**Background**

A specialist maker of machine-tending equipment sells through dealers who fit out small workshops. Their customers want a six-axis collaborative robot arm that loads machines and packs boxes beside people, without a fence. The dealers install the arm and repair it on site.

**Goals**

- Payload 6 kg, with its centre up to 80 mm from the tool face. Reach 914 mm, from the shoulder axis to the last wrist axis.
- Joint speeds of at least 130°/s at base, shoulder and elbow, and 200°/s at the wrist.
- Travel of at least 300° each way, or 150° each way from straight at the elbow.
- The arm stops on contact with a person. If power fails at standstill, no joint sinks more than 3°, and a trapped person can be freed by hand.
- A status light near the tool is seen from all sides.
- A dealer can change a joint or its electronics with hand tools.
- Factory cost under €7,000.

**Constraints**

- 1,500 arms a year.
- At most 22 kg, so that two people can lift it safely onto its pedestal.
- The pedestal has four M8 threads and two 8 mm dowels on a 141 mm circle, and a free area 180 mm across.
- Tool face to ISO 9409-1-50-4-M6, with an eight-pin M8 socket beside it.
- An existing control box supplies 48 V and two-wire data through one five-pole M12 power cable. Average draw is 250 W. After a stop command, the box cuts the supply half a second later.
- IP54, indoors. ISO 10218-1 and ISO/TS 15066 apply.
- The maker's trade is precision machining and bench assembly. Its fine boring head reaches 100 mm in diameter; wider seats can be held only to 0.04 mm. No single tool made for this product may cost over €30,000.

The designer's answer:

**What the load asks of each joint**

1. **I size the joints with the arm level and the wrist turned so that the load lies farthest out.** The load's centre is 92 + 80 = 172 mm from the fifth axis and 96.5 mm along it, so its lever about J4 is √(96.5² + 172²) = 197 mm. About J2 it is 427 + 390.5 + 197 = 1,015 mm. From estimated masses, the arm's own weight adds 5.4 kg m at J2, 1.9 at J3 and 0.12 at J4.
   - J2: 9.81 × (6 × 1.015 + 5.4) = 113 N m
   - J3: 9.81 × (6 × 0.588 + 1.9) = 53 N m
   - J4: 9.81 × (6 × 0.197 + 0.12) = 12.8 N m, taken as 13 N m

**Six joints from three modules**

2. **Each joint is a closed T-shaped module: an output flange at one end, a lid at the other and a port at the side.** A wrist with three crossing axes would simplify the motion sums, but needs nested drives. With modules, a dealer changes one whole joint.

3. **There are three sizes: 124 mm across for J1 and J2, 94 mm for J3 and 72 mm for J4 to J6.** Six shoulder modules at an estimated 4.7 kg make 28 kg, over the limit. Elbow modules in the wrist would add 3 × 1.2 kg and bring the arm to about 23.6 kg. A separate size for every joint would multiply dies and spares.

4. **Strain wave gears and frameless motors leave the centre open for wires.** Taking 70% efficiency:

| | J1, J2 | J3 | J4–J6 |
|---|---|---|---|
| Most needed at rest, N m | 113 (J2) | 53 | 13 (J4) |
| Gear | size 25, 120:1 | size 20, 120:1 | size 14, 100:1 |
| Motor through gear, N m | 1.7 × 120 × 0.7 = 143 | 0.75 × 120 × 0.7 = 63 | 0.25 × 100 × 0.7 = 17.5 |
| Joint rating, lasting / peak, N m | 140 / 217 | 63 / 113 | 14 / 36 |
| Joint speed, °/s | 150 | 180 | 230 |
| Rotor speed / motor rating, rpm | 3,000 / 3,800 | 3,600 / 4,600 | 3,833 / 5,000 |

   The next smaller module fails at J2 (63 N m) and at J3 (14 N m). One crossed roller bearing per joint takes thrust and tilt; its maker must confirm the moment rating.

5. **The gear cup is held by class 12.9 screws.** At J2, eight M6 with 14.2 kN each give 8 × 14,200 × 0.15 × 0.015 ≈ 255 N m, above the 217 N m peak. J3 and the wrists carry 144 and 41 N m. A friction shim is the reserve for a collision.

**Links that fold past each other**

6. **The upper arm runs 150 mm beside J1, and a cast quarter bend brings the forearm back by 111 mm.** The joint's output faces along its axis while the forearm must run square to it, so a bend is needed anyway. The elbow folds 165° each way before the wrist nears the shoulder. The middle wrist's port is 53 mm long, against 41 mm on the others, which gives the tool 12 mm more room beside the forearm.

7. **The links are drawn 6061 tubes welded to turned ends.** Cast links would need two more dies. The tubes measure 91 × 3 and 68 × 2.5 mm. The smallest sections are the screw grooves of the slim ends: at the wrist end, 53 mm across with a 3.5 mm wall, even J3's full peak gives 113,000 / 6,320 = 18 MPa, against about 115 at yield beside a weld. Unless fatigue of the welds, still to be worked out, asks for more, stiffness decides. The forearm's tube in the upper arm would bend 2.9 times as much.

**Holding still, and feeling a touch**

8. **A sprung pin drops between four arms of a star on the rotor.** A disc brake would hold without sinking, but puts a magnet ring round every shaft; the pin's coil takes 1.5 W. The star sits in a slip clutch, so that a sudden stop doesn't break the gear. At its nominal friction the clutch slips at 200, 108 and 25 N m at the joint, at least 1.7 times the load. That is under each gear's peak, but at J3 by only 4%, so the linings' scatter must be measured and the spring matched to it. A wrist can fall 90° / 100 = 0.9° before it catches; with slip that becomes 0.9 × 25 / (25 − 13) = 1.9°. Two arms would allow 3.8°. A circlip fixes the clutch spring's length, so no fitter sets it. After a stop command the drives halt the joints before the box cuts the supply, so the pins drop at rest. With the other joints still, J2 needs at most 113 + (6 × 1.015 + 5.4) × 1.015 × 2.62 / 0.5 = 174 N m for this, which leaves 43 of its peak for the rotor's inertia. Stops with several joints moving must still be worked out, and the speeds limited if they ask for more.

9. **Contact is estimated from motor current.** Six torque sensors would feel more, but the cost aim rules them out. Each joint has one encoder ring on the motor and one on the output.

**Wires through turning joints**

10. **Four conductors run from board to board through bores of 14, 10 and 7.6 mm.** Slip rings would turn without end, but cost more and fill the bore; slack wires allow 360° each way. Power wires step from AWG20 to AWG24 toward the tool, with fuses to suit. Lifting at full stretch and speed takes 113 × 2.62 / 0.7 = 423 W at J2 alone, so 250 W is an average and the wiring also carries short peaks.

**Joining and opening it on site**

11. **Each module's output is held by captive hexagon screws, under a rubber band.** They back out only 1.7 to 3.2 mm, so their tips still stand up to 8.3 mm proud. A dowel standing 10 mm out therefore enters first and guides the module while the screws draw it home. At J3 only 10 − 8.3 = 1.7 mm of it is in when the tips land, and no joint can hang on its dowel alone, so at each one a stand or a second person must bear the parts until the screws hold. The link tubes have shorter, loose screws, which go into their grooves from the side.

12. **The lid seam slopes.** It passes over the port and drops low on the far side, where it opens up the boards. For IP54, a foam gasket closes it, and a lip on each joint's rubber band leans on the turning seam.

**Making**

- *Joint housings, passive elbow, base:* A356, gravity die cast and heat treated. Milling from solid wastes most of the bar, and pressure dies are likely to pass the tool limit. Casting asks for blended ports and walls of about 4 mm; the housings' wire ways and the passive elbow's wide inside need sand cores.
- *Seats:* bored, except the shoulder's 108 and 117 mm seats, which are milled to 0.04 mm.
- *Shafts, output tubes, brake hubs:* 42CrMo4, turned and ground.
- *Output flanges, bearing plates, tool housing, tool flange:* 6061, turned and milled.
- *Lids:* PC-ABS, moulded with 2.2 mm walls and 1.5° draft. Their screws lock with dry patches, because liquid thread lock cracks this plastic.
- *Support plates, base cover, racks, brake stars:* laser cut. *Bands and wire guards:* moulded NBR.
- *Bought:* gears, bearings, motors, solenoids, encoder rings, seals and connectors.

**Assembly and service**

1. Bond the stator into its housing; fit the rotor and bearing plate, then the brake on a shim picked for the motor encoder's gap.
2. From the other end, fit the gear, output bearing and flange.
3. Bond in the motor's encoder ring, then add the encoder board, the output encoder on its own picked shim, the driver board and the wire rack. Test the module on the bench.
4. Park the closed rubber bands on the housings, then build up from the base, leading each wire section through the next piece before it closes.
5. Spring in the split support rings, stretch the bands over them, plug in the wires and close the lids.

For service, a lid comes off with three, four or six screws. A joint comes off by the rings of screws at its output and its port, once its wires are unplugged at the boards.

**Check against the brief**

- *Payload 6 kg at 80 mm:* met at rest by motors and gears, J4 being tightest at 12.8 of 14 N m, only 1.2 of it from estimated masses; the output bearings' moment rating is still to be confirmed. *Reach:* met, 427 + 390.5 + 96.5 = 914 mm.
- *Speeds:* met, 150 and 180°/s against 130, and 230 against 200.
- *Travel:* met by each joint on its own, 360° each way and 165° at the elbow. There are no hard stops, and the arm can strike its pedestal, or the tool the forearm, so the software must refuse any move that would bring them together. The model doesn't include that function yet. Wire life is to be tested.
- *Contact stop, ISO 10218-1, ISO/TS 15066:* to be tested. Gear friction blurs the current signal, so the least force that each joint can detect must be worked out against the limits of ISO/TS 15066.
- *Sinking under 3°:* 1.9° calculated, without the pin's drop time. The free fall in that time may be at most 3 × 12 / 25 − 0.9 = 0.5°; it must be worked out, then tested.
- *Freeing by hand:* missed without a tool. Each pin has a knob, but its lid's screws must come out first. Before release, each lid needs a sealed pull that lifts the knob from outside and lets the pin drop again when released. The model doesn't have these pulls yet. Still to be worked out are how a pull catches the knob as its lid closes, with only 1.4 mm between the lifted knob and the lid at J3, and how it keeps water out. A trial must then show that it lifts a pin with the arm's weight on it. The helper must hold the arm meanwhile, at full stretch with 113 / 1.015 = 111 N at the load.
- *Status light:* met, a complete ring lit by twenty lamps.
- *Repair with hand tools:* met for a whole joint and for its driver board, though wires must be drawn through the joint because there are no plugs at the coupling faces. The encoder board also needs a puller and a newly picked shim, which is a bench job. Dealers get a kit with that puller, a hand press for the hub, a gap gauge and the shim set; a trial must show that it works on site.
- *Cost, tool limit and 1,500 arms a year:* not costed or planned. Parts and tools need quotes before release, and the bench time for 9,000 modules a year must be worked out. Three module sizes, tube links, current sensing and gravity dies serve them.
- *Mass:* 20 kg against 22, but on estimates; not shown until an arm is weighed.
- *Pedestal:* met, 157 mm over the bolt washers in the free 180.
- *Tool face, M8 socket and M12 supply:* met, with four M6 on 50 mm, eight pins, and four pins and earth.
- *250 W average:* to be tested over a working cycle. *IP54:* to be tested; the turning seams are the weak place, and the bands' lips must change if they leak.
- *Boring limit:* met, but the milled shoulder seats can leave the output bearing 0.04 mm of play or more. Whether the gear then runs true enough must be worked out from its maker's limits.

design.py (build123d, millimetres) builds the pieces and their assembly, and ends with product, the parts list, where each made piece names the folder of its shop programs. Part 1 of 3:

FILE: design.py
"""Six-axis collaborative arm, 6 kg payload, 914 mm reach: six joint modules in three sizes, two link tubes, a passive elbow, a base and a tool flange."""
from dataclasses import dataclass
from functools import cache
from math import acos, ceil, cos, hypot, radians, sin, tan

from build123d import *


# ---------------------------------------------------------------- axes and pose
SHOULDER_HEIGHT, UPPER_ARM, FOREARM = 162.5, 427, 390.5
WRIST_OFFSET, WRIST_HEIGHT, TOOL_REACH = 147.5, 96.5, 92
BASE_TURN = 10
POSE = {1: 142, 2: 234, 3: 76, 4: 130, 5: 90, 6: 180}  # each housing against the dowel of its output flange
TRAVEL, PAYLOAD = 360, 6
FOLD = 165  # the elbow's module has no stop and turns 360 each way, but past 167 from straight the wrist meets the shoulder
RANGES = {n: [180 - POSE[n] - FOLD, 180 - POSE[n] + FOLD] if n == 3 else [-TRAVEL, TRAVEL] for n in POSE}
ABOVE, AT_WORK = (-68, -1, 22, 0), (-81, -9, 0, 0)  # J2 to J5 with the tool face down, 300 and 150 over the floor
PICK_AND_PLACE = (((0, *ABOVE, -180), 1.3), ((0, *AT_WORK, -180), 0.4), ((0, *ABOVE, -180), 0.4), ((50, -45, 55, 60, 70, 0), 1.3),
                  ((100, *ABOVE, 185), 1.3), ((100, *AT_WORK, 185), 0.4), ((100, *ABOVE, 185), 0.4), ((0,) * 6, 1.3))  # six angles, seconds

# ---------------------------------------------------------------- fasteners and fits
PITCH = {2: 0.4, 2.5: 0.45, 3: 0.5, 4: 0.7, 5: 0.8, 6: 1}  # ISO 261
CLEAR = {2: 2.4, 2.5: 2.9, 3: 3.4, 4: 4.5, 5: 5.5, 6: 6.6, 8: 9}  # ISO 273
CAP_HEAD = {2: 3.8, 2.5: 4.5, 3: 5.5, 4: 7, 5: 8.5, 6: 10}  # ISO 4762
CAP_KEY = {2: 1.5, 2.5: 2, 3: 2.5, 4: 3, 5: 4, 6: 5}
COUNTERBORE = {2.5: 5, 3: 6, 4: 8}
HEX_HEAD = {3: (5.5, 2), 4: (7, 2.8)}  # ISO 4017: across flats, height
DRILL_POINT = 118
PLAY, SNUG, BOND, RETAINED = 0.04, 0.01, 0.05, 0.024  # on the diameter; the last two for adhesive and retaining compound
JOURNAL_OVER, HUB_OVER, SEAL_OVER, BUSH_OVER = 0.01, 0.02, 0.2, 0.3  # interference on the diameter
LEAD_IN = 0.4
DOWEL_D, DOWEL_SEAT, DOWEL_L, DOWEL_OUT = 3, 2.98, 6, 2.5
GUIDE_L, GUIDE_OUT = 16, 10  # the dowel of an output flange enters before the tips of its captive screws land
SPIGOT_H, SPIGOT_PLAY, PORT_DEPTH, PORT_LEDGE = 2, 0.08, 3.2, 2

# ---------------------------------------------------------------- sizes that all joints share
RIM_WALL, BARREL_WALL = 3.5, 4
PORT_STEP = 0.2  # a port is this much slimmer than its barrel, on the radius
BAND_T, BAND_PROUD, RING_T, RING_LAP, RING_SPLIT = 1, 0.2, 1.1, 1, 1.5
BAND_GRIP = 0.3  # a band is moulded this much under its ring on the radius, stretched on, and shut in between two faces
BAND_LIP, LIP_PRESS = 1.4, 0.2  # at a turning seam its greased lip leans on the housing's end face
GASKET_T, GASKET_FITTED = 2, 1.35  # closed-cell foam
LID_WASHER, RACK_WASHER, WASHER_T = (3.2, 7), (2.7, 6), 0.5  # ISO 7089
LID_WALL, LID_DRAFT, BEAD_OUT, BEAD_H = 2.2, 1.5, 0.9, 2.4
LID_WELL_D, LID_FLOOR, POST_INSET = 7.3, 2, 7
POST_AF, POST_SLOT, STUD_L, STUD_IN_POST, STUD_THREAD = 5.5, 7, 25, 7, 8.5
SHIM_T, WASHER_RING_T = 0.1, 1  # under and over the flexspline's boss
SPRING_T, LIP_T, REGISTER = 0.8, 1, 2.5
STAR_T, STAR_ARMS, STAR_TIP, STAR_BLEND = 1.5, 4, 1.6, 6  # the brake ring: thickness, spring arms, their width at the tip and radius at the root
SUPPORT_T, PIN_STROKE = 2, 2.2
EAR_T, EAR_R, EAR_ANGLE, EAR_SCREW = 1, 2.7, 45, (2.5, 8)  # the two ears of a solenoid's flange
KNOB_D, KNOB_T, KNOB_ROOM = 7, 1, 3  # of a brake pin, with the room for fingertips under it when it has dropped
LINING_T, CLUTCH_FREE, CLUTCH_FITTED = 0.5, 2.2, 1  # the slip clutch: its linings, and the heights of its wave spring
TUBE_SEAL_W = 3
ENCODER_T, ENCODER_GAP, READER_T, DRIVER_T = 1.2, 1.3, 1.6, 1.6  # the gap from ring to board leaves 0.4 over the sensor
ENCODER_HUB_L, ENCODER_RIM = 4, 1
MOTOR_SHIM, OUTPUT_SHIM, SHIM_SET = 0.8, 1, (0.2, 1.8, 0.05)  # under each ring's hub, as drawn; the set that they are picked from: thinnest, thickest, step
TUBE_HEAD, TUBE_RECESS = 1, 1.2  # the output tube's head, as high as it is wide, and the depth of its room in the flange
SPACER, STANDOFF_AF, RACK_T, RACK_HUB_D = (2.7, 5, 1.5), 4, 1, 15
HEAT_BLOCK = (6, 25, 7)
GUARD_NECK, GUARD_D, GUARD_LIP, GUARD_SLIT = 10, 12.5, 1.2, 0.4  # each bus section has a plug that passes the neck's hole
GUARD_BORES = {"Wire guard": 1.8, "Middle wire guard": 2.1, "Wide wire guard": 2.5}  # for the power wires
PAIR_BORE, GUARD_APART, TIES_APART = 1.4, 3.2, 4  # the data pair has a bore and a tie of its own beside theirs
BUSH_L = 4
HEADER = (5.1, 3.4)  # 2 x 4 pins at 1.27
PEG_D, PEG_AHEAD = 3, 4.3  # of a right-angled Micro-Fit socket
NOTCH_R, FENCE_T, FENCE_LAP = 4.5, 1.2, 1  # corners of the wire notch; the fence round the brake ring, and how far it reaches under it
TERMINAL_BACK = 6  # the motor terminal from the wire notch


@dataclass(frozen=True, eq=False)
class Size:
    """One size of joint module. z = 0 is the face of its output flange, the lid is on top, the side port looks along +x."""
    name: str
    axes: tuple
    # outside
    d: float
    centre: float  # height of the port's axis
    port: float  # port's face from the joint's axis
    blend: float
    flange_t: float
    gap: float  # room for the spanner under the band
    seam: tuple  # lid seam: height over the port's axis, slope
    crown: tuple  # lid top: height over the port's axis, slope, edge radius
    posts: tuple  # lid screws: angle, length of the post
    # coupling
    bolt: float
    bolts: int
    bolt_l: float
    bolt_pcd: float
    spigot: float
    link_t: float
    link_bolt_l: float
    # crossed roller bearing, which its maker drills to order
    roller_d: float
    roller_w: float
    race_d: float
    outer_screws: tuple  # thread, count, circle, length, start
    inner_screws: tuple
    # strain wave cup set of the high-torque series, held by screws of class 12.9
    gear: int
    ratio: int
    spline_d: float
    spline_w: float
    cup_l: float
    boss_d: float
    boss_bore: float
    boss_t: float
    spline_screws: tuple
    cup_screws: tuple
    torque: tuple  # what motor and gear both give without end, and the gear's repeated peak, in N m; degrees a second
    # frameless motor (the largest is stacked to order), its shaft and bearings
    stator_d: float
    stack: float
    overhang: float
    rim: float
    air_d: float
    rotor_bore: float
    ball: tuple  # number, bore, outside, width
    press: float  # interference of wave generator and brake hub
    seal: tuple  # outside, width
    tube: tuple  # outside, bore; a wrist's passes the PH plug, which is 7.3 over its corners
    # brake and boards
    pin_at: tuple  # radius, angle
    solenoid: tuple  # body, height, nose, pin
    arm: float  # of the brake ring, wide at the root
    clutch: tuple  # hub, outside of linings and washers, thickness of the washers
    clutch_spring: tuple  # strip, waves, newtons as fitted
    circlip: tuple  # DIN 471: thickness, groove, lug, beam, plier hole, gap
    encoder: tuple  # nonius ring of 32 and 31 pole pairs: bore, outside, pole width, radius of the sensor
    heat: tuple  # heat block: x, y, turn, thickness of its pad
    standoff_r: float
    standoff_angles: tuple
    standoff_h: float  # between the boards; on a wrist it leaves 1.6 between the terminal's tails and the encoder hub
    rack_h: float
    notch: tuple  # from x, width
    header_at: tuple
    shaft_plug: tuple
    port_plug: tuple
    shaft_data: tuple
    port_data: tuple
    brake_plug: tuple

    r = property(lambda j: j.d / 2)
    room_r = property(lambda j: j.r - RIM_WALL)
    ring_r = property(lambda j: j.r + BAND_PROUD - BAND_T - RING_T)  # seat of the support ring
    groove_r = property(lambda j: j.spigot / 2 + 0.5)
    groove_top = property(lambda j: j.link_t + j.link_bolt_l + HEX_HEAD[j.bolt][1] + 0.5)
    seat_d = property(lambda j: j.ball[1] - 1)  # both ends of the rotor shaft
    tube_end = property(lambda j: j.tube[0] - 1)  # both ends of the output tube
    hub_r = property(lambda j: j.clutch[0] / 2)
    hub_flange_r = property(lambda j: max(j.clutch[1] / 2, j.encoder[1] / 2 + ENCODER_RIM))
    star_r = property(lambda j: j.pin_at[0] + j.solenoid[3] / 2)
    fence_x = property(lambda j: j.star_r + 1 + FENCE_T)
    # the stack, from the output to the lid
    z_house = property(lambda j: j.flange_t + j.gap)
    z_cup = property(lambda j: j.z_house + j.roller_w)
    z_spline = property(lambda j: j.z_cup + j.cup_l)
    z_foot = property(lambda j: j.z_spline - 3)  # of the rotor shaft
    z_wall = property(lambda j: j.z_spline + j.spline_w)
    z_seal = property(lambda j: j.z_wall + 0.8)
    z_front = property(lambda j: j.z_seal + j.seal[1] + 0.5)
    z_stack = property(lambda j: j.z_front + j.ball[3] + 1.5)
    z_floor = property(lambda j: j.z_stack - j.overhang - 1)
    z_rear = property(lambda j: j.z_stack + j.stack + 1)
    z_shelf = property(lambda j: j.z_rear + j.overhang)
    z_spring = property(lambda j: j.z_rear + j.ball[3])
    z_journal = property(lambda j: j.z_spring - 0.3)  # the rear journal ends inside its bearing
    z_deck = property(lambda j: j.z_spring + SPRING_T + LIP_T)
    z_clip = property(lambda j: j.z_deck + 0.5)
    z_clutch = property(lambda j: j.z_clip + j.circlip[0])
    z_star = property(lambda j: j.z_clutch + 2 * j.clutch[2] + CLUTCH_FITTED + LINING_T)
    z_support = property(lambda j: j.z_star + STAR_T + 0.6)
    z_posts = property(lambda j: j.z_support + SUPPORT_T)
    z_reader = property(lambda j: j.z_posts + SPACER[2])
    z_motor_ring = property(lambda j: j.z_reader - ENCODER_GAP - ENCODER_T)
    z_output_ring = property(lambda j: j.z_reader + READER_T + ENCODER_GAP)
    z_hub = property(lambda j: j.z_reader + READER_T + 0.5)
    z_ledge = property(lambda j: j.z_hub - OUTPUT_SHIM)  # of the output tube
    z_driver = property(lambda j: j.z_reader + READER_T + j.standoff_h)
    z_parts = property(lambda j: j.z_driver + DRIVER_T)
    z_rack = property(lambda j: j.z_parts + j.rack_h)


SHOULDER = Size(
    "Shoulder", (1, 2), d=124, centre=81, port=69, blend=6, flange_t=6, gap=6, seam=(39.5, 21.5), crown=(65.5, 7, 6),
    posts=((30, 38), (90, 28), (150, 23), (210, 23), (270, 28), (330, 38)),
    bolt=4, bolts=14, bolt_l=16, bolt_pcd=110, spigot=100, link_t=4, link_bolt_l=10,
    roller_d=108, roller_w=15, race_d=78, outer_screws=(4, 12, 97, 18), inner_screws=(4, 12, 58, 16),
    gear=25, ratio=120, spline_d=85, spline_w=10, cup_l=21.8, boss_d=40, boss_bore=20, boss_t=4,
    spline_screws=(4, 12, 75, 16), cup_screws=(6, 8, 30, 12), torque=(140, 217, 150),
    stator_d=85, stack=16, overhang=5.5, rim=2.2, air_d=63, rotor_bore=51, ball=(6805, 25, 37, 7), press=0.05, seal=(32, 4), tube=(18, 14),
    pin_at=(34, 90), solenoid=(16, 18, 8, 4), arm=9, clutch=(28, 38, 0.8), clutch_spring=(0.4, 4, 144), circlip=(1.5, 26.6, 4.7, 3.2, 2, 4.2),
    encoder=(20, 34.5, 1.5, 13.5), heat=(23.2, 0, 0, 1.5), standoff_r=49, standoff_angles=(42, 135, 225, 318), standoff_h=6, rack_h=12, notch=(35, 28),
    header_at=(-34, 0), shaft_plug=(-22, -3), port_plug=(-4, -28), shaft_data=(-20, 7), port_data=(8, -33), brake_plug=(-17, 41))
ELBOW = Size(
    "Elbow", (3,), d=94, centre=62, port=52, blend=4.5, flange_t=6, gap=4.5, seam=(35, 18), crown=(57.5, 3, 6),
    posts=((45, 19), (135, 19), (225, 19), (315, 19)),
    bolt=4, bolts=10, bolt_l=16, bolt_pcd=81, spigot=71, link_t=4, link_bolt_l=10,
    roller_d=86, roller_w=12, race_d=62, outer_screws=(3, 12, 78, 14, 0), inner_screws=(4, 8, 44, 14),
    gear=20, ratio=120, spline_d=70, spline_w=7.5, cup_l=21.3, boss_d=32, boss_bore=16, boss_t=3,
    spline_screws=(3, 12, 62, 14), cup_screws=(5, 8, 24, 10), torque=(63, 113, 180),
    stator_d=70, stack=10, overhang=5, rim=2, air_d=51, rotor_bore=40, ball=(6804, 20, 32, 7), press=0.04, seal=(26, 4), tube=(13, 10),
    pin_at=(27, 180), solenoid=(13, 14, 6, 3), arm=7, clutch=(22, 30, 0.6), clutch_spring=(0.45, 3, 98), circlip=(1.2, 21, 4.2, 2.8, 2, 3.6),
    encoder=(15, 29, 1.28, 11.2), heat=(10, -23, 90, 2.5), standoff_r=38, standoff_angles=(28, 152, 208, 332), standoff_h=6, rack_h=4, notch=(28, 24),
    header_at=(0, -33), shaft_plug=(13, 23), port_plug=(-13, -22), shaft_data=(0, 15), port_data=(8, -30), brake_plug=(-38, 8))
WRIST = Size(
    "Wrist", (4, 5, 6), d=72, centre=55.5, port=WRIST_HEIGHT - 55.5, blend=4, flange_t=5, gap=4, seam=(28, 18), crown=(50.5, 3.5, 5),
    posts=((60, 23), (180, 19), (300, 23)),
    bolt=3, bolts=10, bolt_l=14, bolt_pcd=61, spigot=52, link_t=4, link_bolt_l=10,
    roller_d=64, roller_w=9, race_d=45, outer_screws=(2.5, 8, 57, 12), inner_screws=(3, 6, 32, 12),
    gear=14, ratio=100, spline_d=50, spline_w=6, cup_l=18.5, boss_d=23, boss_bore=11, boss_t=2.5,
    spline_screws=(3, 6, 44, 12), cup_screws=(3, 9, 17, 8), torque=(14, 36, 230),
    stator_d=50, stack=8, overhang=4, rim=1.6, air_d=35, rotor_bore=26, ball=(6802, 15, 24, 5), press=0.03, seal=(21, 3), tube=(10, 7.6),
    pin_at=(22, 90), solenoid=(11, 13, 6, 3), arm=5.5, clutch=(17, 25, 0.6), clutch_spring=(0.25, 3, 34), circlip=(1, 16.2, 3.8, 2.3, 1.7, 3.3),
    encoder=(15, 29, 1.28, 11.2), heat=(), standoff_r=27.5, standoff_angles=(35, 135, 225, 325), standoff_h=7, rack_h=4, notch=(19, 22),
    header_at=(0, -26), shaft_plug=(-17.5, -3), port_plug=(-2, -18), shaft_data=(-17.5, 4), port_data=(-9.5, -19), brake_plug=(-11, 24))
SIZES = (SHOULDER, ELBOW, WRIST)
JOINT = {n: j for j in SIZES for n in j.axes}
LONG_PORT = 53  # of the middle wrist, so that the tool passes the forearm
POCKETS, POCKET_ARC = (120, 180, 240), 36  # cored between the ribs of the shoulder housings

# ---------------------------------------------------------------- base
BASE_D, BASE_H = 155, SHOULDER_HEIGHT - SHOULDER.centre
FOOT_H, NECK_Z, FOOT_R, NECK_R = 21, 58, 45, 55
BASE_BORE, BASE_THROAT, BASE_RIM_H = 108, 85, 17
EARTH_AT, EARTH_SCREW, EARTH_WASHER = (47, 0), (4, 10), (4.3, 8, 0.5)  # under the base's rim: radius and angle
FLOOR_PCD, RECESS_Z, RECESS_R, RECESS_FLARE = 141, 18, 10, 25  # each recess takes an M8 bolt on its ISO 7089 washer
FLOOR_DOWEL_D, FLOOR_DOWEL_DEPTH = 8, 10
COVER_D, COVER_T, COVER_Z, COVER_SCREWS = 128, 1.5, 3.5, (3, 8, 121, 6)
COVER_SEAL, COVER_GROOVE = (112, 1.5), (2, 1.15)  # O-ring: bore, cord; its groove: width, depth
INLET_Z, INLET_THREAD, INLET_PITCH, INLET_FACE_D = 46, 16, 1.5, 28  # the spot face takes a 19 mm socket wrench, 26 across
INLET_PINS, INLET_PIN_R = 5, 2.8

# ---------------------------------------------------------------- links
UPPER_D, UPPER_WALL, FORE_D, FORE_WALL = 91, 3, 68, 2.5
COLLAR_H, FLARE_ANGLE, FLARE_R, SLIM_END_L = 2.5, 50, 22, 30
WELD_LIP, WELD_PLAY = (1.5, 4), 0.3  # wall and length of the lip that centres a tube on its end and backs the weld
BEND_IN = SHOULDER.port + SHOULDER.centre + LONG_PORT + WRIST.centre - ELBOW.centre - WRIST_OFFSET
BEND_OUT, BEND_R = 50, 48
BEND_WALL, BEND_FLANGE = 4, 16
UPPER_L = UPPER_ARM - SHOULDER.port - ELBOW.port
FORE_L = FOREARM - BEND_OUT - WRIST.port

# ---------------------------------------------------------------- tool end, z from the last output flange
TOOL_L = TOOL_REACH - WRIST.centre
LIGHT_Z, TOOL_SPLIT, LIGHT_T = 6, 13, 2.5
ISO_PILOT, ISO_RECESS, ISO_DEPTH, ISO_PCD, ISO_THREAD, ISO_PIN = 63, 31.5, 6, 50, 6, 6  # ISO 9409-1-50-4-M6
TOOL_ROOM_D, TOOL_FLOOR = 39, 2
TOOL_SCREWS = (3, 5, 60, 16)
TOOL_BOARD_SCREW, TOOL_BOARD_PCD, TOOL_BOARD_ANGLES = (2.5, 6), 44, (72, 180, 306)  # between the lamps
TOOL_BOARD_D, TOOL_BOARD_T = 51, 1
TOOL_BOARD_Z = TOOL_SPLIT - SPIGOT_H - TOOL_BOARD_T
TOOL_DOWEL_AT = (30, 72)  # radius, angle
TOOL_SEAL, TOOL_REBATE = (67, 1.2), (1.6, 0.95)  # O-ring: bore, cord; its room in the light ring: width, height
LAMPS, LAMP_START = 20, 9  # four between each two screws
WINDOW_W, WINDOW_Z, WINDOW_MOUTH = 4, 7.8, (35, 8)  # a slot for each lamp: width, floor, and the radius and diameter of its flared mouth
SPOKE_H, SPOKE_PLAY = 3, 0.2  # the light ring's spokes in these slots
SPOKE_Z = WINDOW_Z + SPOKE_PLAY - LIGHT_Z
TOOL_BUS_PLUG, TOOL_DATA_PLUG, TOOL_IO_PLUG = (-14, -2.5), (-14, 4.5), (0, -13)
TOOL_PINS = ("AI0", "AI1", "DI1", "DI0", "+24V", "DO1", "DO0", "GND")
SOCKET_Z, SOCKET_FACE, SOCKET_THREAD, SOCKET_PITCH, SOCKET_L = 22, 34, 8, 0.5, 6  # M8 socket, IEC 61076-2-104
SOCKET_FACE_D = 14  # takes a 9 mm socket wrench, 13 across

UP, DOWN = (Align.CENTER, Align.CENTER, Align.MIN), (Align.CENTER, Align.CENTER, Align.MAX)
FLIP = Rot(180, 0, 0)


# ================================================================ patterns, profiles and holes
def polar(r, angle):
    return r * cos(radians(angle)), r * sin(radians(angle))


def circle_of(count, pcd, start=0.5):
    """A hole circle whose first hole lies that part of a pitch from the x axis."""
    return [polar(pcd / 2, 360 * (k + start) / count) for k in range(count)]


def screw_circle(screws):
    return circle_of(*screws[1:3], *screws[4:])


def coupling_circle(j):
    return circle_of(j.bolts, j.bolt_pcd)


def dowel_point(j):
    return j.bolt_pcd / 2, 0


def post_points(j):
    return [polar(j.r - POST_INSET, angle) for angle, _ in j.posts]


def standoff_points(j):
    return [polar(j.standoff_r, angle) for angle in j.standoff_angles]


def solenoid_place(j):
    """x points away from the joint's axis."""
    return Rot(0, 0, j.pin_at[1]) * Pos(j.pin_at[0], 0)


def ear_points(j, place=Location()):
    return [tuple((place * Pos(*polar(j.solenoid[0] / 2 + EAR_R, side * EAR_ANGLE))).position)[:2] for side in (-1, 1)]


def tool_board_points():
    return [polar(TOOL_BOARD_PCD / 2, angle) for angle in TOOL_BOARD_ANGLES]


def heat_place(j):
    return Pos(*j.heat[:2]) * Rot(0, 0, j.heat[2])


def sunk(thread):
    """Depth of the counterbore for a cap screw."""
    return thread + 0.3


def outline(corners):
    """Corners (r, z), (r, z, chamfer) or (r, z, -radius) as a path of (r, z, radius of the arc that ends there; positive turns left)."""
    path = []
    for before, (r, z, *edge), after in zip(corners[-1:] + corners[:-1], corners, corners[1:] + corners[:1]):
        if not edge:
            path.append((r, z, 0))
            continue
        a, b = (Vector(p[0] - r, p[1] - z).normalized() for p in (before, after))
        back = edge[0] if edge[0] > 0 else -edge[0] / tan(acos(a.dot(b)) / 2)
        arc = 0 if edge[0] > 0 else edge[0] * (1 if a.cross(b).Z > 0 else -1)
        path += [(r + a.X * back, z + a.Y * back, 0), (r + b.X * back, z + b.Y * back, arc)]
    return path


def half_section(corners):
    """The half section of a round piece, to revolve about z."""
    path = outline(corners)
    with BuildSketch(Plane.XZ) as half:
        with BuildLine():
            for a, b in zip(path, path[1:] + path[:1]):
                RadiusArc(a[:2], b[:2], -b[2]) if b[2] else Line(a[:2], b[:2])
        make_face()
    return half.sketch


def ring_profile(bore, outside, z0, z1):
    return [(bore / 2, z0), (outside / 2, z0), (outside / 2, z1), (bore / 2, z1)]


def point_length(d):
    return d / 2 / tan(radians(DRILL_POINT / 2))


@cache
def blind_hole(d, depth):
    """A drilled hole from z = 0 down, with the drill's point."""
    with BuildPart() as hole:
        revolve(half_section([(0, 0), (d / 2, 0), (d / 2, -depth), (0, -depth - point_length(d))]), Axis.Z)
    return hole.part


@cache
def tapped_hole(d, depth, pitch=None):
    """A thread from z = 0 down, drilled two pitches deeper."""
    pitch = pitch or PITCH[d]
    core, drilled = d - pitch, depth + 2 * pitch
    with BuildPart() as hole:
        revolve(half_section([(0, 0), (d / 2, 0), (d / 2, -depth), (core / 2, -depth), (core / 2, -drilled), (0, -drilled - point_length(core))]), Axis.Z)
    return hole.part


def coupling_depth(j):
    return j.bolt_l - j.flange_t + 2 * PITCH[j.bolt]


@cache
def coupling_socket(j, dowel=GUIDE_OUT, depth=None):
    """What is cut from every face that takes a flange or a tube of this size: spigot bore, threads and dowel hole, from z = 0 down.
    The faces are closed with flange sealant."""
    r = j.spigot / 2
    with BuildPart() as cut:
        revolve(half_section([(0, 0), (r + LEAD_IN, 0), (r, -LEAD_IN), (r, -PORT_DEPTH), (0, -PORT_DEPTH)]), Axis.Z)
        with Locations(*coupling_circle(j)):
            add(tapped_hole(j.bolt, depth or coupling_depth(j)))
        with Locations(dowel_point(j)):
            add(blind_hole(DOWEL_D + 0.1, dowel + 1))
    return cut.part


# ================================================================ joint housing and lid
def port_place(j, port=None):
    """The port's face: z out of it, x toward the joint's output."""
    return Pos(port or j.port, 0, j.centre) * Rot(0, 90, 0)


def seam_plane(j, lift=0):
    return Plane(Pos(0, 0, j.centre + j.seam[0]) * Rot(0, -j.seam[1], 0)).offset(lift)


@cache
def housing_skin(j, port, stock=0):
    """Barrel and side port, blended, and cut off at the sloping lid seam."""
    with BuildPart() as skin:
        with Locations((0, 0, j.z_house - stock)):
            Cylinder(j.r, 2 * j.centre, rotation=(0, 0, 180), align=UP)
        with BuildSketch(Plane(port_place(j, port + stock))):
            Circle(j.r - PORT_STEP)
        extrude(amount=-port - stock)
        fillet([e for e in skin.edges() if e.geom_type not in (GeomType.LINE, GeomType.CIRCLE)], j.blend)
        split(bisect_by=seam_plane(j, stock), keep=Keep.BOTTOM)
    return skin.part


def housing_bore(j):
    """Seats of the output bearing, rigid ring, seal, front bearing, stator and bearing plate."""
    roller, spline, stator, ball = j.roller_d / 2, j.spline_d / 2, (j.stator_d + BOND) / 2, (j.ball[2] + RETAINED) / 2
    lip, boss_top, top = j.seal[0] / 2 - 1.5, j.z_stack - 2, 2 * j.centre
    return [(0, j.z_house), (roller + LEAD_IN, j.z_house), (roller, j.z_house + LEAD_IN), (roller, j.z_cup),
            (spline, j.z_cup, LEAD_IN), (spline, j.z_wall), (lip, j.z_wall), (lip, j.z_seal), (j.seal[0] / 2, j.z_seal),
            (j.seal[0] / 2, j.z_front, LEAD_IN), (ball, j.z_front), (ball, boss_top, LEAD_IN), (ball + 3, boss_top), (ball + 3, j.z_floor, -1.5),
            (stator - 0.8, j.z_floor, -1), (stator - 0.8, j.z_stack), (stator, j.z_stack), (stator, j.z_shelf, LEAD_IN),
            (j.room_r, j.z_shelf), (j.room_r, top), (0, top)]


@cache
def port_room(j, port):
    """The cored way for the wires, between the port and the motor barrel with its ribs."""
    barrel = j.stator_d / 2 + BARREL_WALL
    with BuildPart() as room:
        with BuildSketch(Plane(port_place(j, port))):
            Circle(j.spigot / 2 - PORT_LEDGE)
        extrude(amount=j.notch[0] - port)
        with BuildSketch():
            Circle(barrel)
            for x, y in post_points(j):
                if x > j.notch[0] - 1:
                    with Locations((x / 2, y)):
                        SlotCenterToCenter(x, 9)
        extrude(amount=j.z_shelf, mode=Mode.SUBTRACT)
        Box(2 * j.d, 2 * j.d, j.z_cup + 3.5 * j.outer_screws[0] + 2, align=UP, mode=Mode.SUBTRACT)
    return room.part


@cache
def housing_pockets(j):
    inner, outer = j.stator_d / 2 + BARREL_WALL + 1, j.room_r - 1.5
    with BuildPart() as pockets:
        with BuildSketch(Plane.XY.offset(j.z_shelf + 2)):
            for angle in POCKETS:
                SlotArc(Edge.make_circle((inner + outer) / 2, start_angle=angle - POCKET_ARC / 2, end_angle=angle + POCKET_ARC / 2), outer - inner)
        extrude(amount=j.z_spline - j.z_shelf - 8)
    return pockets.part


def through_threads(j, port):
    """In a short port, the two coupling threads next to the lid open into the board room."""
    return sorted(coupling_circle(j))[:2] if port == j.port else []


def port_dowel(j):
    """The elbow's port takes only a tube, whose dowel is short."""
    return DOWEL_OUT if j is ELBOW else GUIDE_OUT


def port_thread_depth(j):
    """The elbow's port is tapped for a tube's short screws, and so stays clear of the output bearing's seat."""
    return j.link_bolt_l - j.link_t + 2 * PITCH[j.bolt] if j is ELBOW else coupling_depth(j)


def outer_screw_depth(j):
    thread, _, _, length = j.outer_screws[:4]
    return length + sunk(thread) - j.roller_w + 2 * PITCH[thread]


@cache
def make_housing(j, port=None):
    port = port or j.port
    with BuildPart() as housing:
        add(housing_skin(j, port))
        revolve(half_section(housing_bore(j)), Axis.Z, mode=Mode.SUBTRACT)
        add(port_room(j, port), mode=Mode.SUBTRACT)
        if j is SHOULDER:
            add(housing_pockets(j), mode=Mode.SUBTRACT)
        with Locations(port_place(j, port)):
            add(coupling_socket(j, port_dowel(j), port_thread_depth(j)), mode=Mode.SUBTRACT)
            for point in through_threads(j, port):
                with Locations(point):
                    Cylinder(j.bolt / 2, coupling_depth(j) + 3, align=DOWN, mode=Mode.SUBTRACT)
        with Locations(*[Pos(x, y, j.z_cup) * FLIP for x, y in screw_circle(j.outer_screws)]):
            add(tapped_hole(j.outer_screws[0], outer_screw_depth(j)), mode=Mode.SUBTRACT)
        with Locations(*[(x, y, j.z_wall) for x, y in screw_circle(j.spline_screws)]):
            Cylinder(j.spline_screws[0] / 2, j.z_floor - j.z_wall + 1, align=UP, mode=Mode.SUBTRACT)
        with Locations(*[(x, y, j.z_shelf) for x, y in post_points(j)]):
            add(tapped_hole(3, STUD_THREAD), mode=Mode.SUBTRACT)
    return housing.part


def make_long_wrist_housing():
    return make_housing(WRIST, LONG_PORT)


@cache
def lid_body(j, inset=0):
    """The drafted cup with its sloping, slightly arched top; with an inset, the room in it."""
    height, slope, edge = j.crown
    dome, draft = 7 * j.d, tan(radians(LID_DRAFT))
    foot = j.r - inset + j.seam[0] * draft / 2
    with BuildPart() as cup:
        with Locations((0, 0, j.centre)):
            Cone(foot, foot - j.d * draft, j.d, rotation=(0, 0, 10), align=UP)
        with Locations(Pos(0, 0, j.centre + height) * Rot(0, -slope, 0) * Pos(0, 0, -dome)):
            Cylinder(dome - inset, 2 * j.d, rotation=(90, 0, 0), mode=Mode.INTERSECT)
        fillet(cup.faces().sort_by(Axis.Z)[-1].edges(), edge - inset)
    return cup.part


def lid_seats(j):
    """Where the lid rests on its posts."""
    return [(x, y, j.z_posts + length) for (x, y), (_, length) in zip(post_points(j), j.posts)]


@cache
def lid_notches(j, width, lift):
    """At each screw, a U that opens through the lid's side."""
    with BuildPart() as notches:
        for (angle, _), seat in zip(j.posts, lid_seats(j)):
            with BuildSketch(Plane(Pos(seat) * Rot(0, 0, angle)).offset(lift)):
                with Locations((POST_INSET / 2, 0)):
                    SlotCenterToCenter(POST_INSET, width)
            extrude(amount=14, taper=-LID_DRAFT)
    return notches.part


@cache
def lid_outside(j):
    rim = seam_plane(j, GASKET_FITTED)
    with BuildPart() as lid:
        with Locations((0, 0, j.centre)):
            Cone(j.r + BEAD_OUT + 0.5, j.r + BEAD_OUT + 0.5 - j.d * tan(radians(1)), j.d, align=UP)
        split(bisect_by=rim.offset(BEAD_H), keep=Keep.BOTTOM)
        fillet(lid.faces().sort_by(Axis.Z)[-1].edges(), 0.5)
        add(lid_body(j))
        split(bisect_by=rim, keep=Keep.TOP)
        with Locations(*lid_seats(j)):
            Cylinder(CLEAR[3] / 2, LID_FLOOR, align=UP, mode=Mode.SUBTRACT)
        add(lid_notches(j, LID_WELL_D, LID_FLOOR), mode=Mode.SUBTRACT)
    return lid.part


@cache
def lid_room(j):
    """The lid's inside, less the screw bosses, which run out into the wall."""
    with BuildPart() as room:
        add(lid_body(j, LID_WALL))
        add(lid_notches(j, LID_WELL_D + 3, 0), mode=Mode.SUBTRACT)
    return room.part


@cache
def make_lid(j):
    with BuildPart() as lid:
        add(lid_outside(j))
        add(lid_room(j), mode=Mode.SUBTRACT)
    return lid.part


def gasket_sketch(j):
    stretch = 1 / cos(radians(j.seam[1]))
    with BuildSketch() as flat:
        Ellipse((j.r + 0.3) * stretch, j.r + 0.3)
        Ellipse((j.room_r + 0.6) * stretch, j.room_r + 0.6, mode=Mode.SUBTRACT)
    return flat.sketch


@cache
def make_lid_gasket(j):
    with BuildPart() as gasket:
        extrude(gasket_sketch(j), GASKET_T)
    return gasket.part


# ================================================================ output side
def flange_profile(j):
    bore, hub, seal = j.tube_end / 2, j.race_d / 2 - 2, j.boss_bore / 2 + TUBE_HEAD + 2
    spigot, step = (j.spigot - SPIGOT_PLAY) / 2, j.flange_t - RING_LAP
    return [(bore, -SPIGOT_H, LEAD_IN), (spigot, -SPIGOT_H, LEAD_IN), (spigot, 0), (j.r, 0, 0.2), (j.r, step), (j.ring_r, step), (j.ring_r, j.flange_t),
            (hub, j.flange_t, -1), (hub, j.z_house, LEAD_IN), (seal, j.z_house), (seal, j.z_house - TUBE_RECESS), (bore, j.z_house - TUBE_RECESS, 0.3)]


@cache
def make_output_flange(j):
    thread = j.inner_screws[0]
    with BuildPart() as flange:
        revolve(half_section(flange_profile(j)), Axis.Z)
        with Locations(*coupling_circle(j)):
            Hole(CLEAR[j.bolt] / 2)
        with Locations(dowel_point(j)):
            Hole(DOWEL_SEAT / 2)
        with Locations(*[Pos(x, y, -SPIGOT_H) * FLIP for x, y in screw_circle(j.inner_screws)]):
            CounterBoreHole(CLEAR[thread] / 2, COUNTERBORE[thread] / 2, sunk(thread))
    return flange.part


def output_tube_profile(j):
    """Pressed into the output bearing up to its head, before the flexspline goes on: its ground pilot centres the cup within 0.02 while the cup's screws are tightened.
    The flange slips onto its spigot, the inner grease seal runs on its shank, and its far end carries the encoder hub."""
    r, bore, head = j.tube[0] / 2, j.tube[1] / 2, j.boss_bore / 2 + TUBE_HEAD
    spigot, collar, pilot, seat = (j.tube_end - SNUG) / 2, (j.boss_bore + HUB_OVER) / 2, (j.boss_bore - SNUG) / 2, (j.tube_end + HUB_OVER) / 2
    foot, step, top = BUSH_L - SPIGOT_H + 0.3, j.z_cup - 2, j.z_hub + ENCODER_HUB_L
    return [(bore, foot, 0.2), (spigot, foot, 0.3), (spigot, j.z_house - TUBE_HEAD), (head, j.z_house - TUBE_HEAD), (head, j.z_house), (collar, j.z_house),
            (collar, step - 0.5), (pilot, step), (pilot, j.z_cup + j.boss_t), (r, j.z_cup + j.boss_t + 3),
            (r, j.z_ledge - 1), (r - 0.15, j.z_ledge), (seat, j.z_ledge), (seat, top, 0.3), (bore, top, 0.2)]


@cache
def make_output_tube(j):
    with BuildPart() as tube:
        revolve(half_section(output_tube_profile(j)), Axis.Z)
    return tube.part


def encoder_hub_profile(j):
    bore, sleeve, r = j.tube_end / 2, (j.encoder[0] - BOND) / 2, j.encoder[1] / 2 + ENCODER_RIM
    back, top = j.z_output_ring + ENCODER_T, j.z_hub + ENCODER_HUB_L
    return [(bore, j.z_hub, 0.1), (sleeve, j.z_hub, 0.3), (sleeve, back), (r, back), (r, back + 1), (bore + 1.2, back + 1), (bore + 1.2, top), (bore, top)]


@cache
def make_encoder_hub(j):
    """Holds the output's ring face down over the encoder board, and screens it from the motor currents.
    A puller under its rim draws it off with the ring, which frees the gear."""
    with BuildPart() as hub:
        revolve(half_section(encoder_hub_profile(j)), Axis.Z)
    return hub.part


@cache
def make_tube_bush(j):
    """Sits in the flange and keeps the wires off its edge; the tube's whole bore stays open for the plugs."""
    r, z = j.tube[1] / 2, -SPIGOT_H
    seat, rim = (j.tube_end + BUSH_OVER) / 2, j.tube[0] / 2 + 1.5
    with BuildPart() as bush:
        revolve(half_section([(r, z - 1, 0.6), (rim, z - 1), (rim, z), (seat, z), (seat, z + BUSH_L, 0.3), (r, z + BUSH_L)]), Axis.Z)
    return bush.part


def raceway(j, clear, top):
    r, mid, roller = j.race_d / 2 + clear, j.z_house + j.roller_w / 2, j.roller_w / 4
    return [(r, j.z_house), (r, mid - roller), (r + roller, mid), (r, mid + roller), (r, top)]


def inner_ring_threads(j):
    """Thread, place and depth. All are blind, so that none lets grease past the O-ring."""
    sides = ((j.inner_screws, Pos(0, 0, j.z_house) * FLIP, j.z_house + SPIGOT_H - sunk(j.inner_screws[0])),
             (j.cup_screws, Pos(0, 0, j.z_cup - SHIM_T), SHIM_T + j.boss_t + WASHER_RING_T))
    return [(screws[0], face * Pos(x, y), screws[3] - grip + 2 * PITCH[screws[0]]) for screws, face, grip in sides for x, y in screw_circle(screws)]


@cache
def make_roller_inner_ring(j):  # rollers and lip seal are left out
    top = j.z_cup - SHIM_T
    with BuildPart() as ring:
        revolve(half_section([(j.boss_bore / 2, j.z_house), *raceway(j, 0, top), (j.boss_bore / 2, top)]), Axis.Z)
        for d, place, depth in inner_ring_threads(j):
            with Locations(place):
                add(tapped_hole(d, depth), mode=Mode.SUBTRACT)
    return ring.part


@cache
def make_roller_outer_ring(j):
    thread = j.outer_screws[0]
    with BuildPart() as ring:
        revolve(half_section([(j.roller_d / 2, j.z_house, 0.3), *raceway(j, 0.04, j.z_cup), (j.roller_d / 2, j.z_cup, 0.5)]), Axis.Z)
        with Locations(*[(x, y, j.z_house) for x, y in screw_circle(j.outer_screws)]):
            Hole(CLEAR[thread] / 2)
            Cylinder(CAP_HEAD[thread] / 2 + 0.25, sunk(thread), align=UP, mode=Mode.SUBTRACT)
    return ring.part


def pitch_r(j):
    return j.gear * 2.54 / 2


@cache
def make_circular_spline(j):  # its teeth are left out
    with BuildPart() as ring:
        revolve(half_section([(pitch_r(j) + 0.1, j.z_spline), (j.spline_d / 2, j.z_spline, 0.3), (j.spline_d / 2, j.z_wall, 0.5), (pitch_r(j) + 0.1, j.z_wall)]), Axis.Z)
        with Locations(*[(x, y, j.z_wall) for x, y in screw_circle(j.spline_screws)]):
            Hole(j.spline_screws[0] / 2 + 0.25)
    return ring.part


@cache
def make_flexspline(j):  # drawn round and without teeth
    r, boss, z, top, wall = pitch_r(j), j.boss_d / 2, j.z_cup, j.z_wall - 0.8, 0.5
    with BuildPart() as cup:
        revolve(half_section([(j.boss_bore / 2, z), (boss, z), (boss, z + 1), (r, z + 1, -1.5), (r, top), (r - wall, top), (r - wall, z + 1 + wall, -1),
                         (boss, z + 1 + wall), (boss, z + j.boss_t), (j.boss_bore / 2, z + j.boss_t)]), Axis.Z)
        with Locations(*screw_circle(j.cup_screws)):
            Hole(j.cup_screws[0] / 2 + 0.25)
    return cup.part


@cache
def make_boss_ring(j, thickness):
    """The washer ring over the flexspline's boss, and the friction shim under it. At bare steel's friction of 0.15 the screws carry 255, 144 or 41 N m,
    more than the gear's repeated peak; the shim adds the reserve for a collision."""
    with BuildPart() as ring:
        with BuildSketch():
            Circle(j.boss_d / 2)
            Circle(j.boss_bore / 2 + 0.2, mode=Mode.SUBTRACT)
            with Locations(*screw_circle(j.cup_screws)):
                Circle(CLEAR[j.cup_screws[0]] / 2, mode=Mode.SUBTRACT)
        extrude(amount=thickness)
    return ring.part


@cache
def make_wave_generator(j):  # oval cam, bored to order, and thin bearing as one round piece
    r, bore, foot, top = pitch_r(j) - 0.55, j.seat_d / 2, j.z_foot - TUBE_SEAL_W - 0.5, j.z_wall - 0.8  # its hub runs past the shaft and holds the inner seal
    with BuildPart() as cam:
        revolve(half_section([(bore, foot, 0.5), (bore + 3, foot), (bore + 3, j.z_spline), (r, j.z_spline, 0.4), (r, top, 0.4), (bore, top, 0.5)]), Axis.Z)
    return cam.part


# ================================================================ motor
@cache
def make_stator(j):
    r, air, z0, z1 = j.stator_d / 2, j.air_d / 2, j.z_stack, j.z_stack + j.stack
    with BuildPart() as stator:
        revolve(half_section([(air, z0 - j.overhang, -1), (r - j.rim, z0 - j.overhang, -1), (r - j.rim, z0), (r, z0), (r, z1), (r - j.rim, z1),
                         (r - j.rim, z1 + j.overhang, -1), (air, z1 + j.overhang, -1)]), Axis.Z)
    return stator.part


@cache
def make_ring(bore, outside, height):
    """Bought rings: rotors, encoder rings, linings, washers, and wave springs, which are drawn as the room that they take."""
    with BuildPart() as ring:
        revolve(half_section(ring_profile(bore, outside, 0, height)), Axis.Z)
    return ring.part


@cache
def make_ball_ring(j, outer):  # ISO 15, shielded and greased for life (2Z); balls and cage are left out
    _, bore, outside, width = j.ball
    r, seat = bore / 2 + 0.16 * (outside - bore) + 0.04 * outer, (outside if outer else bore) / 2
    with BuildPart() as ring:
        revolve(half_section([(seat, 0, 0.3), (r, 0), (r, width / 2 - 0.6), (r + 0.6, width / 2), (r, width / 2 + 0.6), (r, width), (seat, width, 0.3)]), Axis.Z)
    return ring.part


def rotor_shaft_profile(j):
    """A sleeve in the rigid ring's seat centres its foot within 0.01 while the front bearing's retaining compound cures."""
    bore, seat, journal, rotor = j.tube[0] / 2 + 0.5, (j.seat_d + j.press) / 2, (j.ball[1] + JOURNAL_OVER) / 2, (j.rotor_bore - BOND) / 2
    foot, top, collar = j.z_foot, j.z_motor_ring - 0.3, j.z_stack - 1
    return [(bore, foot), (seat, foot, 0.3), (seat, j.z_wall - 0.8), (journal, j.z_wall - 0.8, 0.2), (journal, j.z_stack - 1.5), (journal + 1.2, j.z_stack - 1.5),
            (journal + 1.2, collar), (rotor + 1.5, collar), (rotor + 1.5, j.z_stack), (rotor, j.z_stack), (rotor, j.z_rear - 1, LEAD_IN),
            (journal + 1.2, j.z_rear - 1), (journal + 1.2, j.z_rear), (journal, j.z_rear), (journal, j.z_journal, 0.2), (seat, j.z_journal),
            (seat, top, 0.3), (bore, top)]


@cache
def make_rotor_shaft(j):
    with BuildPart() as shaft:
        revolve(half_section(rotor_shaft_profile(j)), Axis.Z)
    return shaft.part


@cache
def make_lip_seal(shaft, seat, width):
    """Two close the gear's grease room toward the motor: one outside the hollow rotor shaft, one inside it."""
    lip, r = shaft / 2, (seat + SEAL_OVER) / 2
    wall = (r - lip) / 3.5
    with BuildPart() as seal:
        revolve(half_section([(lip, 0.4), (lip + wall, 0.4), (lip + wall + 0.4, width - 1), (r - wall, width - 1), (r - wall, 0), (r, 0, 0.3),
                              (r, width), (lip + 0.5, width), (lip, 1.2)]), Axis.Z)
    return seal.part


def bearing_plate_profile(j):
    ball, r, well = (j.ball[2] + SNUG) / 2, j.room_r - SNUG / 2, j.star_r + 1
    return [(ball - 2, j.z_deck - LIP_T), (ball, j.z_deck - LIP_T), (ball, j.z_rear, LEAD_IN), (ball + 3, j.z_rear, LEAD_IN), (ball + 3, j.z_shelf, -0.8),
            (r, j.z_shelf, LEAD_IN), (r, j.z_shelf + REGISTER), (r - 0.2, j.z_shelf + REGISTER + 0.2), (r - 0.2, j.z_support, 0.3),
            (well, j.z_support, 0.3), (well, j.z_deck, -0.8), (ball - 2, j.z_deck)]


def wire_notch(j, back=None):
    """The notch at the port side of plates and boards, for motor leads and bus."""
    with BuildSketch() as notch:
        with Locations(((back or j.notch[0]) + j.r / 2, 0)):
            RectangleRounded(j.r, j.notch[1], NOTCH_R)
    return notch.sketch


@cache
def make_bearing_plate(j):
    """A fence across its notch keeps the wires out of the brake ring; the motor leads come out under it."""
    with BuildPart() as plate:
        revolve(half_section(bearing_plate_profile(j)), Axis.Z)
        extrude(wire_notch(j, j.fence_x), j.z_posts, mode=Mode.SUBTRACT)
        extrude(wire_notch(j), j.z_star - FENCE_LAP, mode=Mode.SUBTRACT)
        with Locations((0, 0, j.z_support)):
            with Locations(*post_points(j)):
                Hole(CLEAR[3] / 2)
            with Locations(*standoff_points(j), *ear_points(j, solenoid_place(j))):
                Hole(2.5 / 2)
    return plate.part


# ================================================================ pin brake
# The toothed ring lies between two dry linings. A wave spring presses them against the hub's flange, and a circlip fixes its length, so nothing is set by hand.
# Hub, ring and washers touch the linings: they stay bright, and the whole stack is degreased before it is put together and is never oiled.
# At a friction of 0.35 the ring slips at 1.7, 0.9 or 0.25 N m: 200, 108 or 25 N m at the joint, under the gear's repeated peak and 1.8 times what arm and payload weigh on it.
def brake_hub_profile(j):
    bore, r, groove, seat = j.seat_d / 2, j.hub_r, j.circlip[1] / 2, (j.encoder[1] + BOND) / 2
    foot, face, rim = j.z_spring + MOTOR_SHIM, j.z_star + STAR_T + LINING_T, j.z_motor_ring + ENCODER_T / 2
    return [(bore, foot, 0.3), (r, foot, 0.3), (r, j.z_clip), (groove, j.z_clip), (groove, j.z_clutch + 0.1), (r, j.z_clutch + 0.1), (r, face),
            (j.hub_flange_r, face), (j.hub_flange_r, rim, 0.2), (seat, rim), (seat, j.z_motor_ring), (bore, j.z_motor_ring)]


@cache
def make_brake_hub(j):
    with BuildPart() as hub:
        revolve(half_section(brake_hub_profile(j)), Axis.Z)
        with BuildSketch():  # two flats drive the washers
            with PolarLocations(j.circlip[1] / 2 + 1, 2):
                Rectangle(2, j.clutch[0])
        extrude(amount=j.z_star, mode=Mode.SUBTRACT)
    return hub.part


@cache
def make_clutch_washer(j):
    """One on each side of the wave spring."""
    with BuildPart() as washer:
        with BuildSketch():
            Circle(j.clutch[1] / 2)
        extrude(amount=j.clutch[2])
        with BuildSketch():
            Circle(j.hub_r + 0.1)
            Rectangle(j.circlip[1] + 0.2, j.clutch[1], mode=Mode.INTERSECT)
        extrude(amount=j.clutch[2], mode=Mode.SUBTRACT)
    return washer.part


def brake_ring_sketch(j):
    """A light star, its ring no wider than the linings, whose tapered arms are springs. If the power fails at full speed, one arm takes the ring's own 0.22, 0.13 or 0.07 J
    with 1110, 840 or 710 N on the pin and under 1200 MPa in the strip, which is hardened to 48 HRC and yields at 1400."""
    root, tip = j.clutch[1] / 2, j.star_r - 0.3
    with BuildSketch() as flat:
        with PolarLocations(0, STAR_ARMS, j.pin_at[1] + 180 / STAR_ARMS):
            foot = j.arm / 2 + 2 * (j.arm - STAR_TIP) / 2 / (tip - root)
            Polygon((root - 2, -foot), (tip, -STAR_TIP / 2), (tip, STAR_TIP / 2), (root - 2, foot), align=None)
        Circle(root)
        fillet([v for v in flat.vertices() if abs(hypot(v.X, v.Y) - root) < 0.01 and abs(v.Y) > 0.01], STAR_BLEND)
        Circle(j.hub_r + 0.1, mode=Mode.SUBTRACT)
    return flat.sketch


@cache
def make_brake_ring(j):
    with BuildPart() as ring:
        extrude(brake_ring_sketch(j), STAR_T)
    return ring.part

def support_plate_sketch(j):
    with BuildSketch() as flat:
        Circle(j.room_r - 0.2)
        Circle(j.hub_flange_r + 1, mode=Mode.SUBTRACT)
        add(wire_notch(j), mode=Mode.SUBTRACT)
        with Locations(*post_points(j)):
            Circle(CLEAR[3] / 2, mode=Mode.SUBTRACT)
        with Locations(*standoff_points(j), *ear_points(j, solenoid_place(j))):
            Circle(CLEAR[2.5] / 2, mode=Mode.SUBTRACT)
    return flat.sketch


@cache
def make_support_plate(j):
    with BuildPart() as plate:
        extrude(support_plate_sketch(j), SUPPORT_T)
        with Locations(polar(*j.pin_at)):
            Hole(j.solenoid[2] / 2)
    return plate.part


ARMATURE_Z, ARMATURE_H = 5, 4


@cache
def make_solenoid(j):
    """Its steel nose is the pin's bush, and leads a blow into the reamed hole of the support plate.
    Two screws through the ears go on into the bearing plate; they take the tilt and turn the leads toward their plug."""
    d, height, nose, pin = j.solenoid
    with BuildPart() as body:
        with BuildSketch():
            with PolarLocations((d / 2 + EAR_R) / 2, 2, -EAR_ANGLE, 4 * EAR_ANGLE):
                SlotCenterToCenter(d / 2 + EAR_R, 2 * EAR_R)
            with Locations(*ear_points(j)):
                Circle(CLEAR[EAR_SCREW[0]] / 2, mode=Mode.SUBTRACT)
        extrude(amount=EAR_T)
        Cylinder(d / 2, height, align=UP)
        Cylinder((nose - PLAY) / 2, SUPPORT_T, align=DOWN)
        Hole(pin / 2 + 0.03)
        with Locations((0, 0, ARMATURE_Z - PIN_STROKE)):
            Cylinder(pin + 0.05, ARMATURE_H + PIN_STROKE, align=UP, mode=Mode.SUBTRACT)
    return body.part


@cache
def make_brake_pin(j):
    """Drawn lifted, as under power. Its knob frees the joint by hand."""
    _, height, _, pin = j.solenoid
    r, tip, z0, z1 = pin / 2, -SUPPORT_T, ARMATURE_Z, ARMATURE_Z + ARMATURE_H
    knob = height + PIN_STROKE + KNOB_ROOM
    with BuildPart() as plunger:
        revolve(half_section([(0, tip), (r, tip, 0.3), (r, z0), (pin, z0), (pin, z1), (r, z1), (r, knob),
                              (KNOB_D / 2, knob), (KNOB_D / 2, knob + KNOB_T), (0, knob + KNOB_T)]), Axis.Z)
    return plunger.part


# ================================================================ boards and wire racks
def board_sketch(j, r, hole):
    with BuildSketch() as flat:
        Circle(r)
        Circle(hole / 2, mode=Mode.SUBTRACT)
        add(wire_notch(j), mode=Mode.SUBTRACT)
        for angle, _ in j.posts:
            with Locations(polar(j.r - POST_INSET + 3, angle)):
                SlotCenterToCenter(6, POST_SLOT, rotation=angle, mode=Mode.SUBTRACT)
        with Locations(polar(*j.pin_at)):
            Circle(j.solenoid[0] / 2 + 0.5, mode=Mode.SUBTRACT)
        with Locations(*standoff_points(j)):
            Circle(CLEAR[2.5] / 2, mode=Mode.SUBTRACT)
    return flat.sketch


@cache
def make_reader_board(j):
    with BuildPart() as board:
        extrude(board_sketch(j, j.standoff_r + 3.8, j.tube[0] + 1.5), READER_T)
        (ahead, aside), room = ear_points(j)[1], EAR_R + 0.3
        with BuildSketch(Plane(solenoid_place(j))) as notch:  # for the solenoid's ears and screws
            Polygon((-2.5, -2), (ahead - 1.5, -aside - room), (j.r, -aside - room), (j.r, aside + room), (ahead - 1.5, aside + room), (-2.5, 2), align=None)
            fillet(notch.vertices(), 1.5)
        extrude(amount=READER_T, mode=Mode.SUBTRACT)
        if j.heat:
            with BuildSketch(Plane(heat_place(j))):
                RectangleRounded(HEAT_BLOCK[0] + 1.4, HEAT_BLOCK[1] + 1.4, 1)
            extrude(amount=READER_T, mode=Mode.SUBTRACT)
    return board.part


@cache
def make_heat_block(height=HEAT_BLOCK[2]):
    """With a soft pad on top, it leads the driver board's heat down to the support plate, and so into the housing."""
    with BuildPart() as block:
        Box(*HEAT_BLOCK[:2], height, align=UP)
    return block.part


@cache
def make_driver_board(j, pegs=True):
    with BuildPart() as board:
        extrude(board_sketch(j, j.room_r - 0.8, j.tube[1] + 1), DRIVER_T)
        if pegs and j is ELBOW:
            with Locations((j.port_plug[0] + PEG_AHEAD, j.port_plug[1])):
                Hole(PEG_D / 2)
    return board.part


def wire_ways(j):
    """Where wires run over the driver board, so that no tall part stands there."""
    over_leg = polar(j.notch[0] - 1, j.standoff_angles[3])
    to_guard = [j.shaft_plug, (-14, j.shaft_plug[1]), (-16, 8), (0, 0)] if j is ELBOW else [j.shaft_plug, (0, 0)]
    to_data = [j.port_data, (-6, -13), (4, -12), over_leg] if j is WRIST else [j.port_data, over_leg]
    return [to_guard, [j.shaft_data, (0, 0)], to_data, [j.port_plug, (over_leg[0] - 8, j.port_plug[1]), over_leg, (j.notch[0] + 4, -6)]]


@cache
def make_stacking_header(height):  # a header on the encoder board and a socket on the driver board, drawn as one block
    with BuildPart() as header:
        Box(*HEADER, height, align=UP)
    return header.part


def wire_rack_sketch(j):
    leg = 3.5 if j is WRIST else 6.5
    with BuildSketch() as flat:
        Circle(RACK_HUB_D / 2)
        for angle in j.standoff_angles:
            with Locations(polar(j.standoff_r / 2, angle)):
                Rectangle(j.standoff_r, leg, rotation=angle)
        with Locations(*standoff_points(j)):
            Circle(3.5)
            Circle(CLEAR[2.5] / 2, mode=Mode.SUBTRACT)
        if j is not WRIST:
            for angle in j.standoff_angles:
                with Locations(polar(j.notch[0] / 2 + 2, angle)):
                    SlotOverall(j.notch[0] - 18, 2.8, rotation=angle, mode=Mode.SUBTRACT)
        Circle(GUARD_NECK / 2, mode=Mode.SUBTRACT)
    return flat.sketch


@cache
def make_wire_rack(j):
    with BuildPart() as rack:
        extrude(wire_rack_sketch(j), RACK_T)
    return rack.part


def guard_profile():
    neck, r = GUARD_NECK / 2, GUARD_D / 2
    return [(0, -GUARD_LIP), (r, -GUARD_LIP, 0.5), (r, 0), (neck, 0), (neck, RACK_T), (r, RACK_T), (r, RACK_T + GUARD_LIP, 0.5), (0, RACK_T + GUARD_LIP)]


@cache
def make_wire_guard(name="Wire guard"):
    """Slit to both bores: it is laid round the wires once they are through the rack, and then pushed into its hole."""
    with BuildPart() as guard:
        revolve(half_section(guard_profile()), Axis.Z)
        for side, bore in ((-1, GUARD_BORES[name]), (1, PAIR_BORE)):
            with Locations((0, side * GUARD_APART / 2, RACK_T / 2)):
                Hole(bore / 2)
                with Locations((0, side * GUARD_D / 2)):
                    Box(GUARD_SLIT, GUARD_D, RACK_T + 2 * GUARD_LIP, mode=Mode.SUBTRACT)
    return guard.part


def link_rack_sketch(j):
    r = j.spigot / 2 - 0.2
    with BuildSketch() as flat:
        Circle(r)
        Circle(r - 4.5, mode=Mode.SUBTRACT)
        with PolarLocations(r / 2 - 1, 3, 60):
            Rectangle(r - 2, 4)
        Circle(RACK_HUB_D / 2)
        Circle(GUARD_NECK / 2, mode=Mode.SUBTRACT)
    return flat.sketch


@cache
def make_link_rack(j):
    with BuildPart() as rack:
        extrude(link_rack_sketch(j), RACK_T)
    return rack.part


# ================================================================ rings and bands over the screws
def band_width(j, link):
    return j.groove_top - j.link_t + 2 * RING_LAP - 0.2 if link else j.gap + RING_LAP - BAND_LIP


def support_ring_profile(j, link):
    width = band_width(j, link)
    draft = width / 2 * tan(radians(0.6))
    return [(j.ring_r + draft, 0), (j.ring_r + RING_T - draft, 0), (j.ring_r + RING_T, width / 2), (j.ring_r + RING_T - draft, width), (j.ring_r + draft, width), (j.ring_r, width / 2)]


@cache
def make_support_ring(j, link=False):
    with BuildPart() as ring:
        revolve(half_section(support_ring_profile(j, link)), Axis.Z)
        with BuildSketch(Plane.YZ):
            width = band_width(j, link)
            Polygon((-RING_SPLIT, -1), (RING_SPLIT, -1), (RING_SPLIT / 2, width / 2), (RING_SPLIT, width + 1), (-RING_SPLIT, width + 1), (-RING_SPLIT / 2, width / 2), align=None)
        extrude(amount=j.d, mode=Mode.SUBTRACT)
    return ring.part


@cache
def make_band(j, link=False):
    r, width, reach = j.r + BAND_PROUD, band_width(j, link), BAND_LIP + LIP_PRESS
    inside, lip = r - BAND_T - BAND_GRIP, [] if link else [(r - reach, width + reach), (r - reach - 0.6, width + reach - 0.6)]
    with BuildPart() as band:
        revolve(half_section([(inside, 0), (r, 0), (r, width), *lip, (inside, width)]), Axis.Z)
    return band.part


# ================================================================ base
def base_profile():
    foot, neck, bore, throat = BASE_D / 2, SHOULDER.r, BASE_BORE / 2, BASE_THROAT / 2
    rim = BASE_H - BASE_RIM_H
    return [(throat, rim), (bore, rim, -2), (bore, COVER_Z, LEAD_IN), (COVER_D / 2 + 0.5, COVER_Z), (COVER_D / 2 + 0.5, 0, LEAD_IN), (foot, 0, 0.6),
            (foot, FOOT_H, -FOOT_R), (neck, NECK_Z, -NECK_R), (neck, BASE_H, 0.2), (SHOULDER.spigot / 2, BASE_H, LEAD_IN),
            (SHOULDER.spigot / 2, BASE_H - PORT_DEPTH), (throat, BASE_H - PORT_DEPTH)]


INLET = Pos(0, SHOULDER.r - 0.5, INLET_Z) * Rot(-90, 0, 0)  # the socket's seat, z outward
RECESS_BACK = SHOULDER.r + 0.3
EARTH = Rot(0, 0, EARTH_AT[1]) * Pos(EARTH_AT[0], 0, BASE_H - BASE_RIM_H) * FLIP  # the earth screw's seat, z downward


def recess_sketch():
    """A bolt recess about the centre of its round back; its sides flare outward."""
    apex, mouth = -RECESS_R / sin(radians(RECESS_FLARE)), RECESS_R
    half = (mouth - apex) * tan(radians(RECESS_FLARE))
    with BuildSketch() as recess:
        Polygon((apex, 0), (mouth, -half), (mouth, half), align=None)
        fillet(recess.vertices().sort_by(Axis.X)[0], RECESS_R)
    return recess.sketch
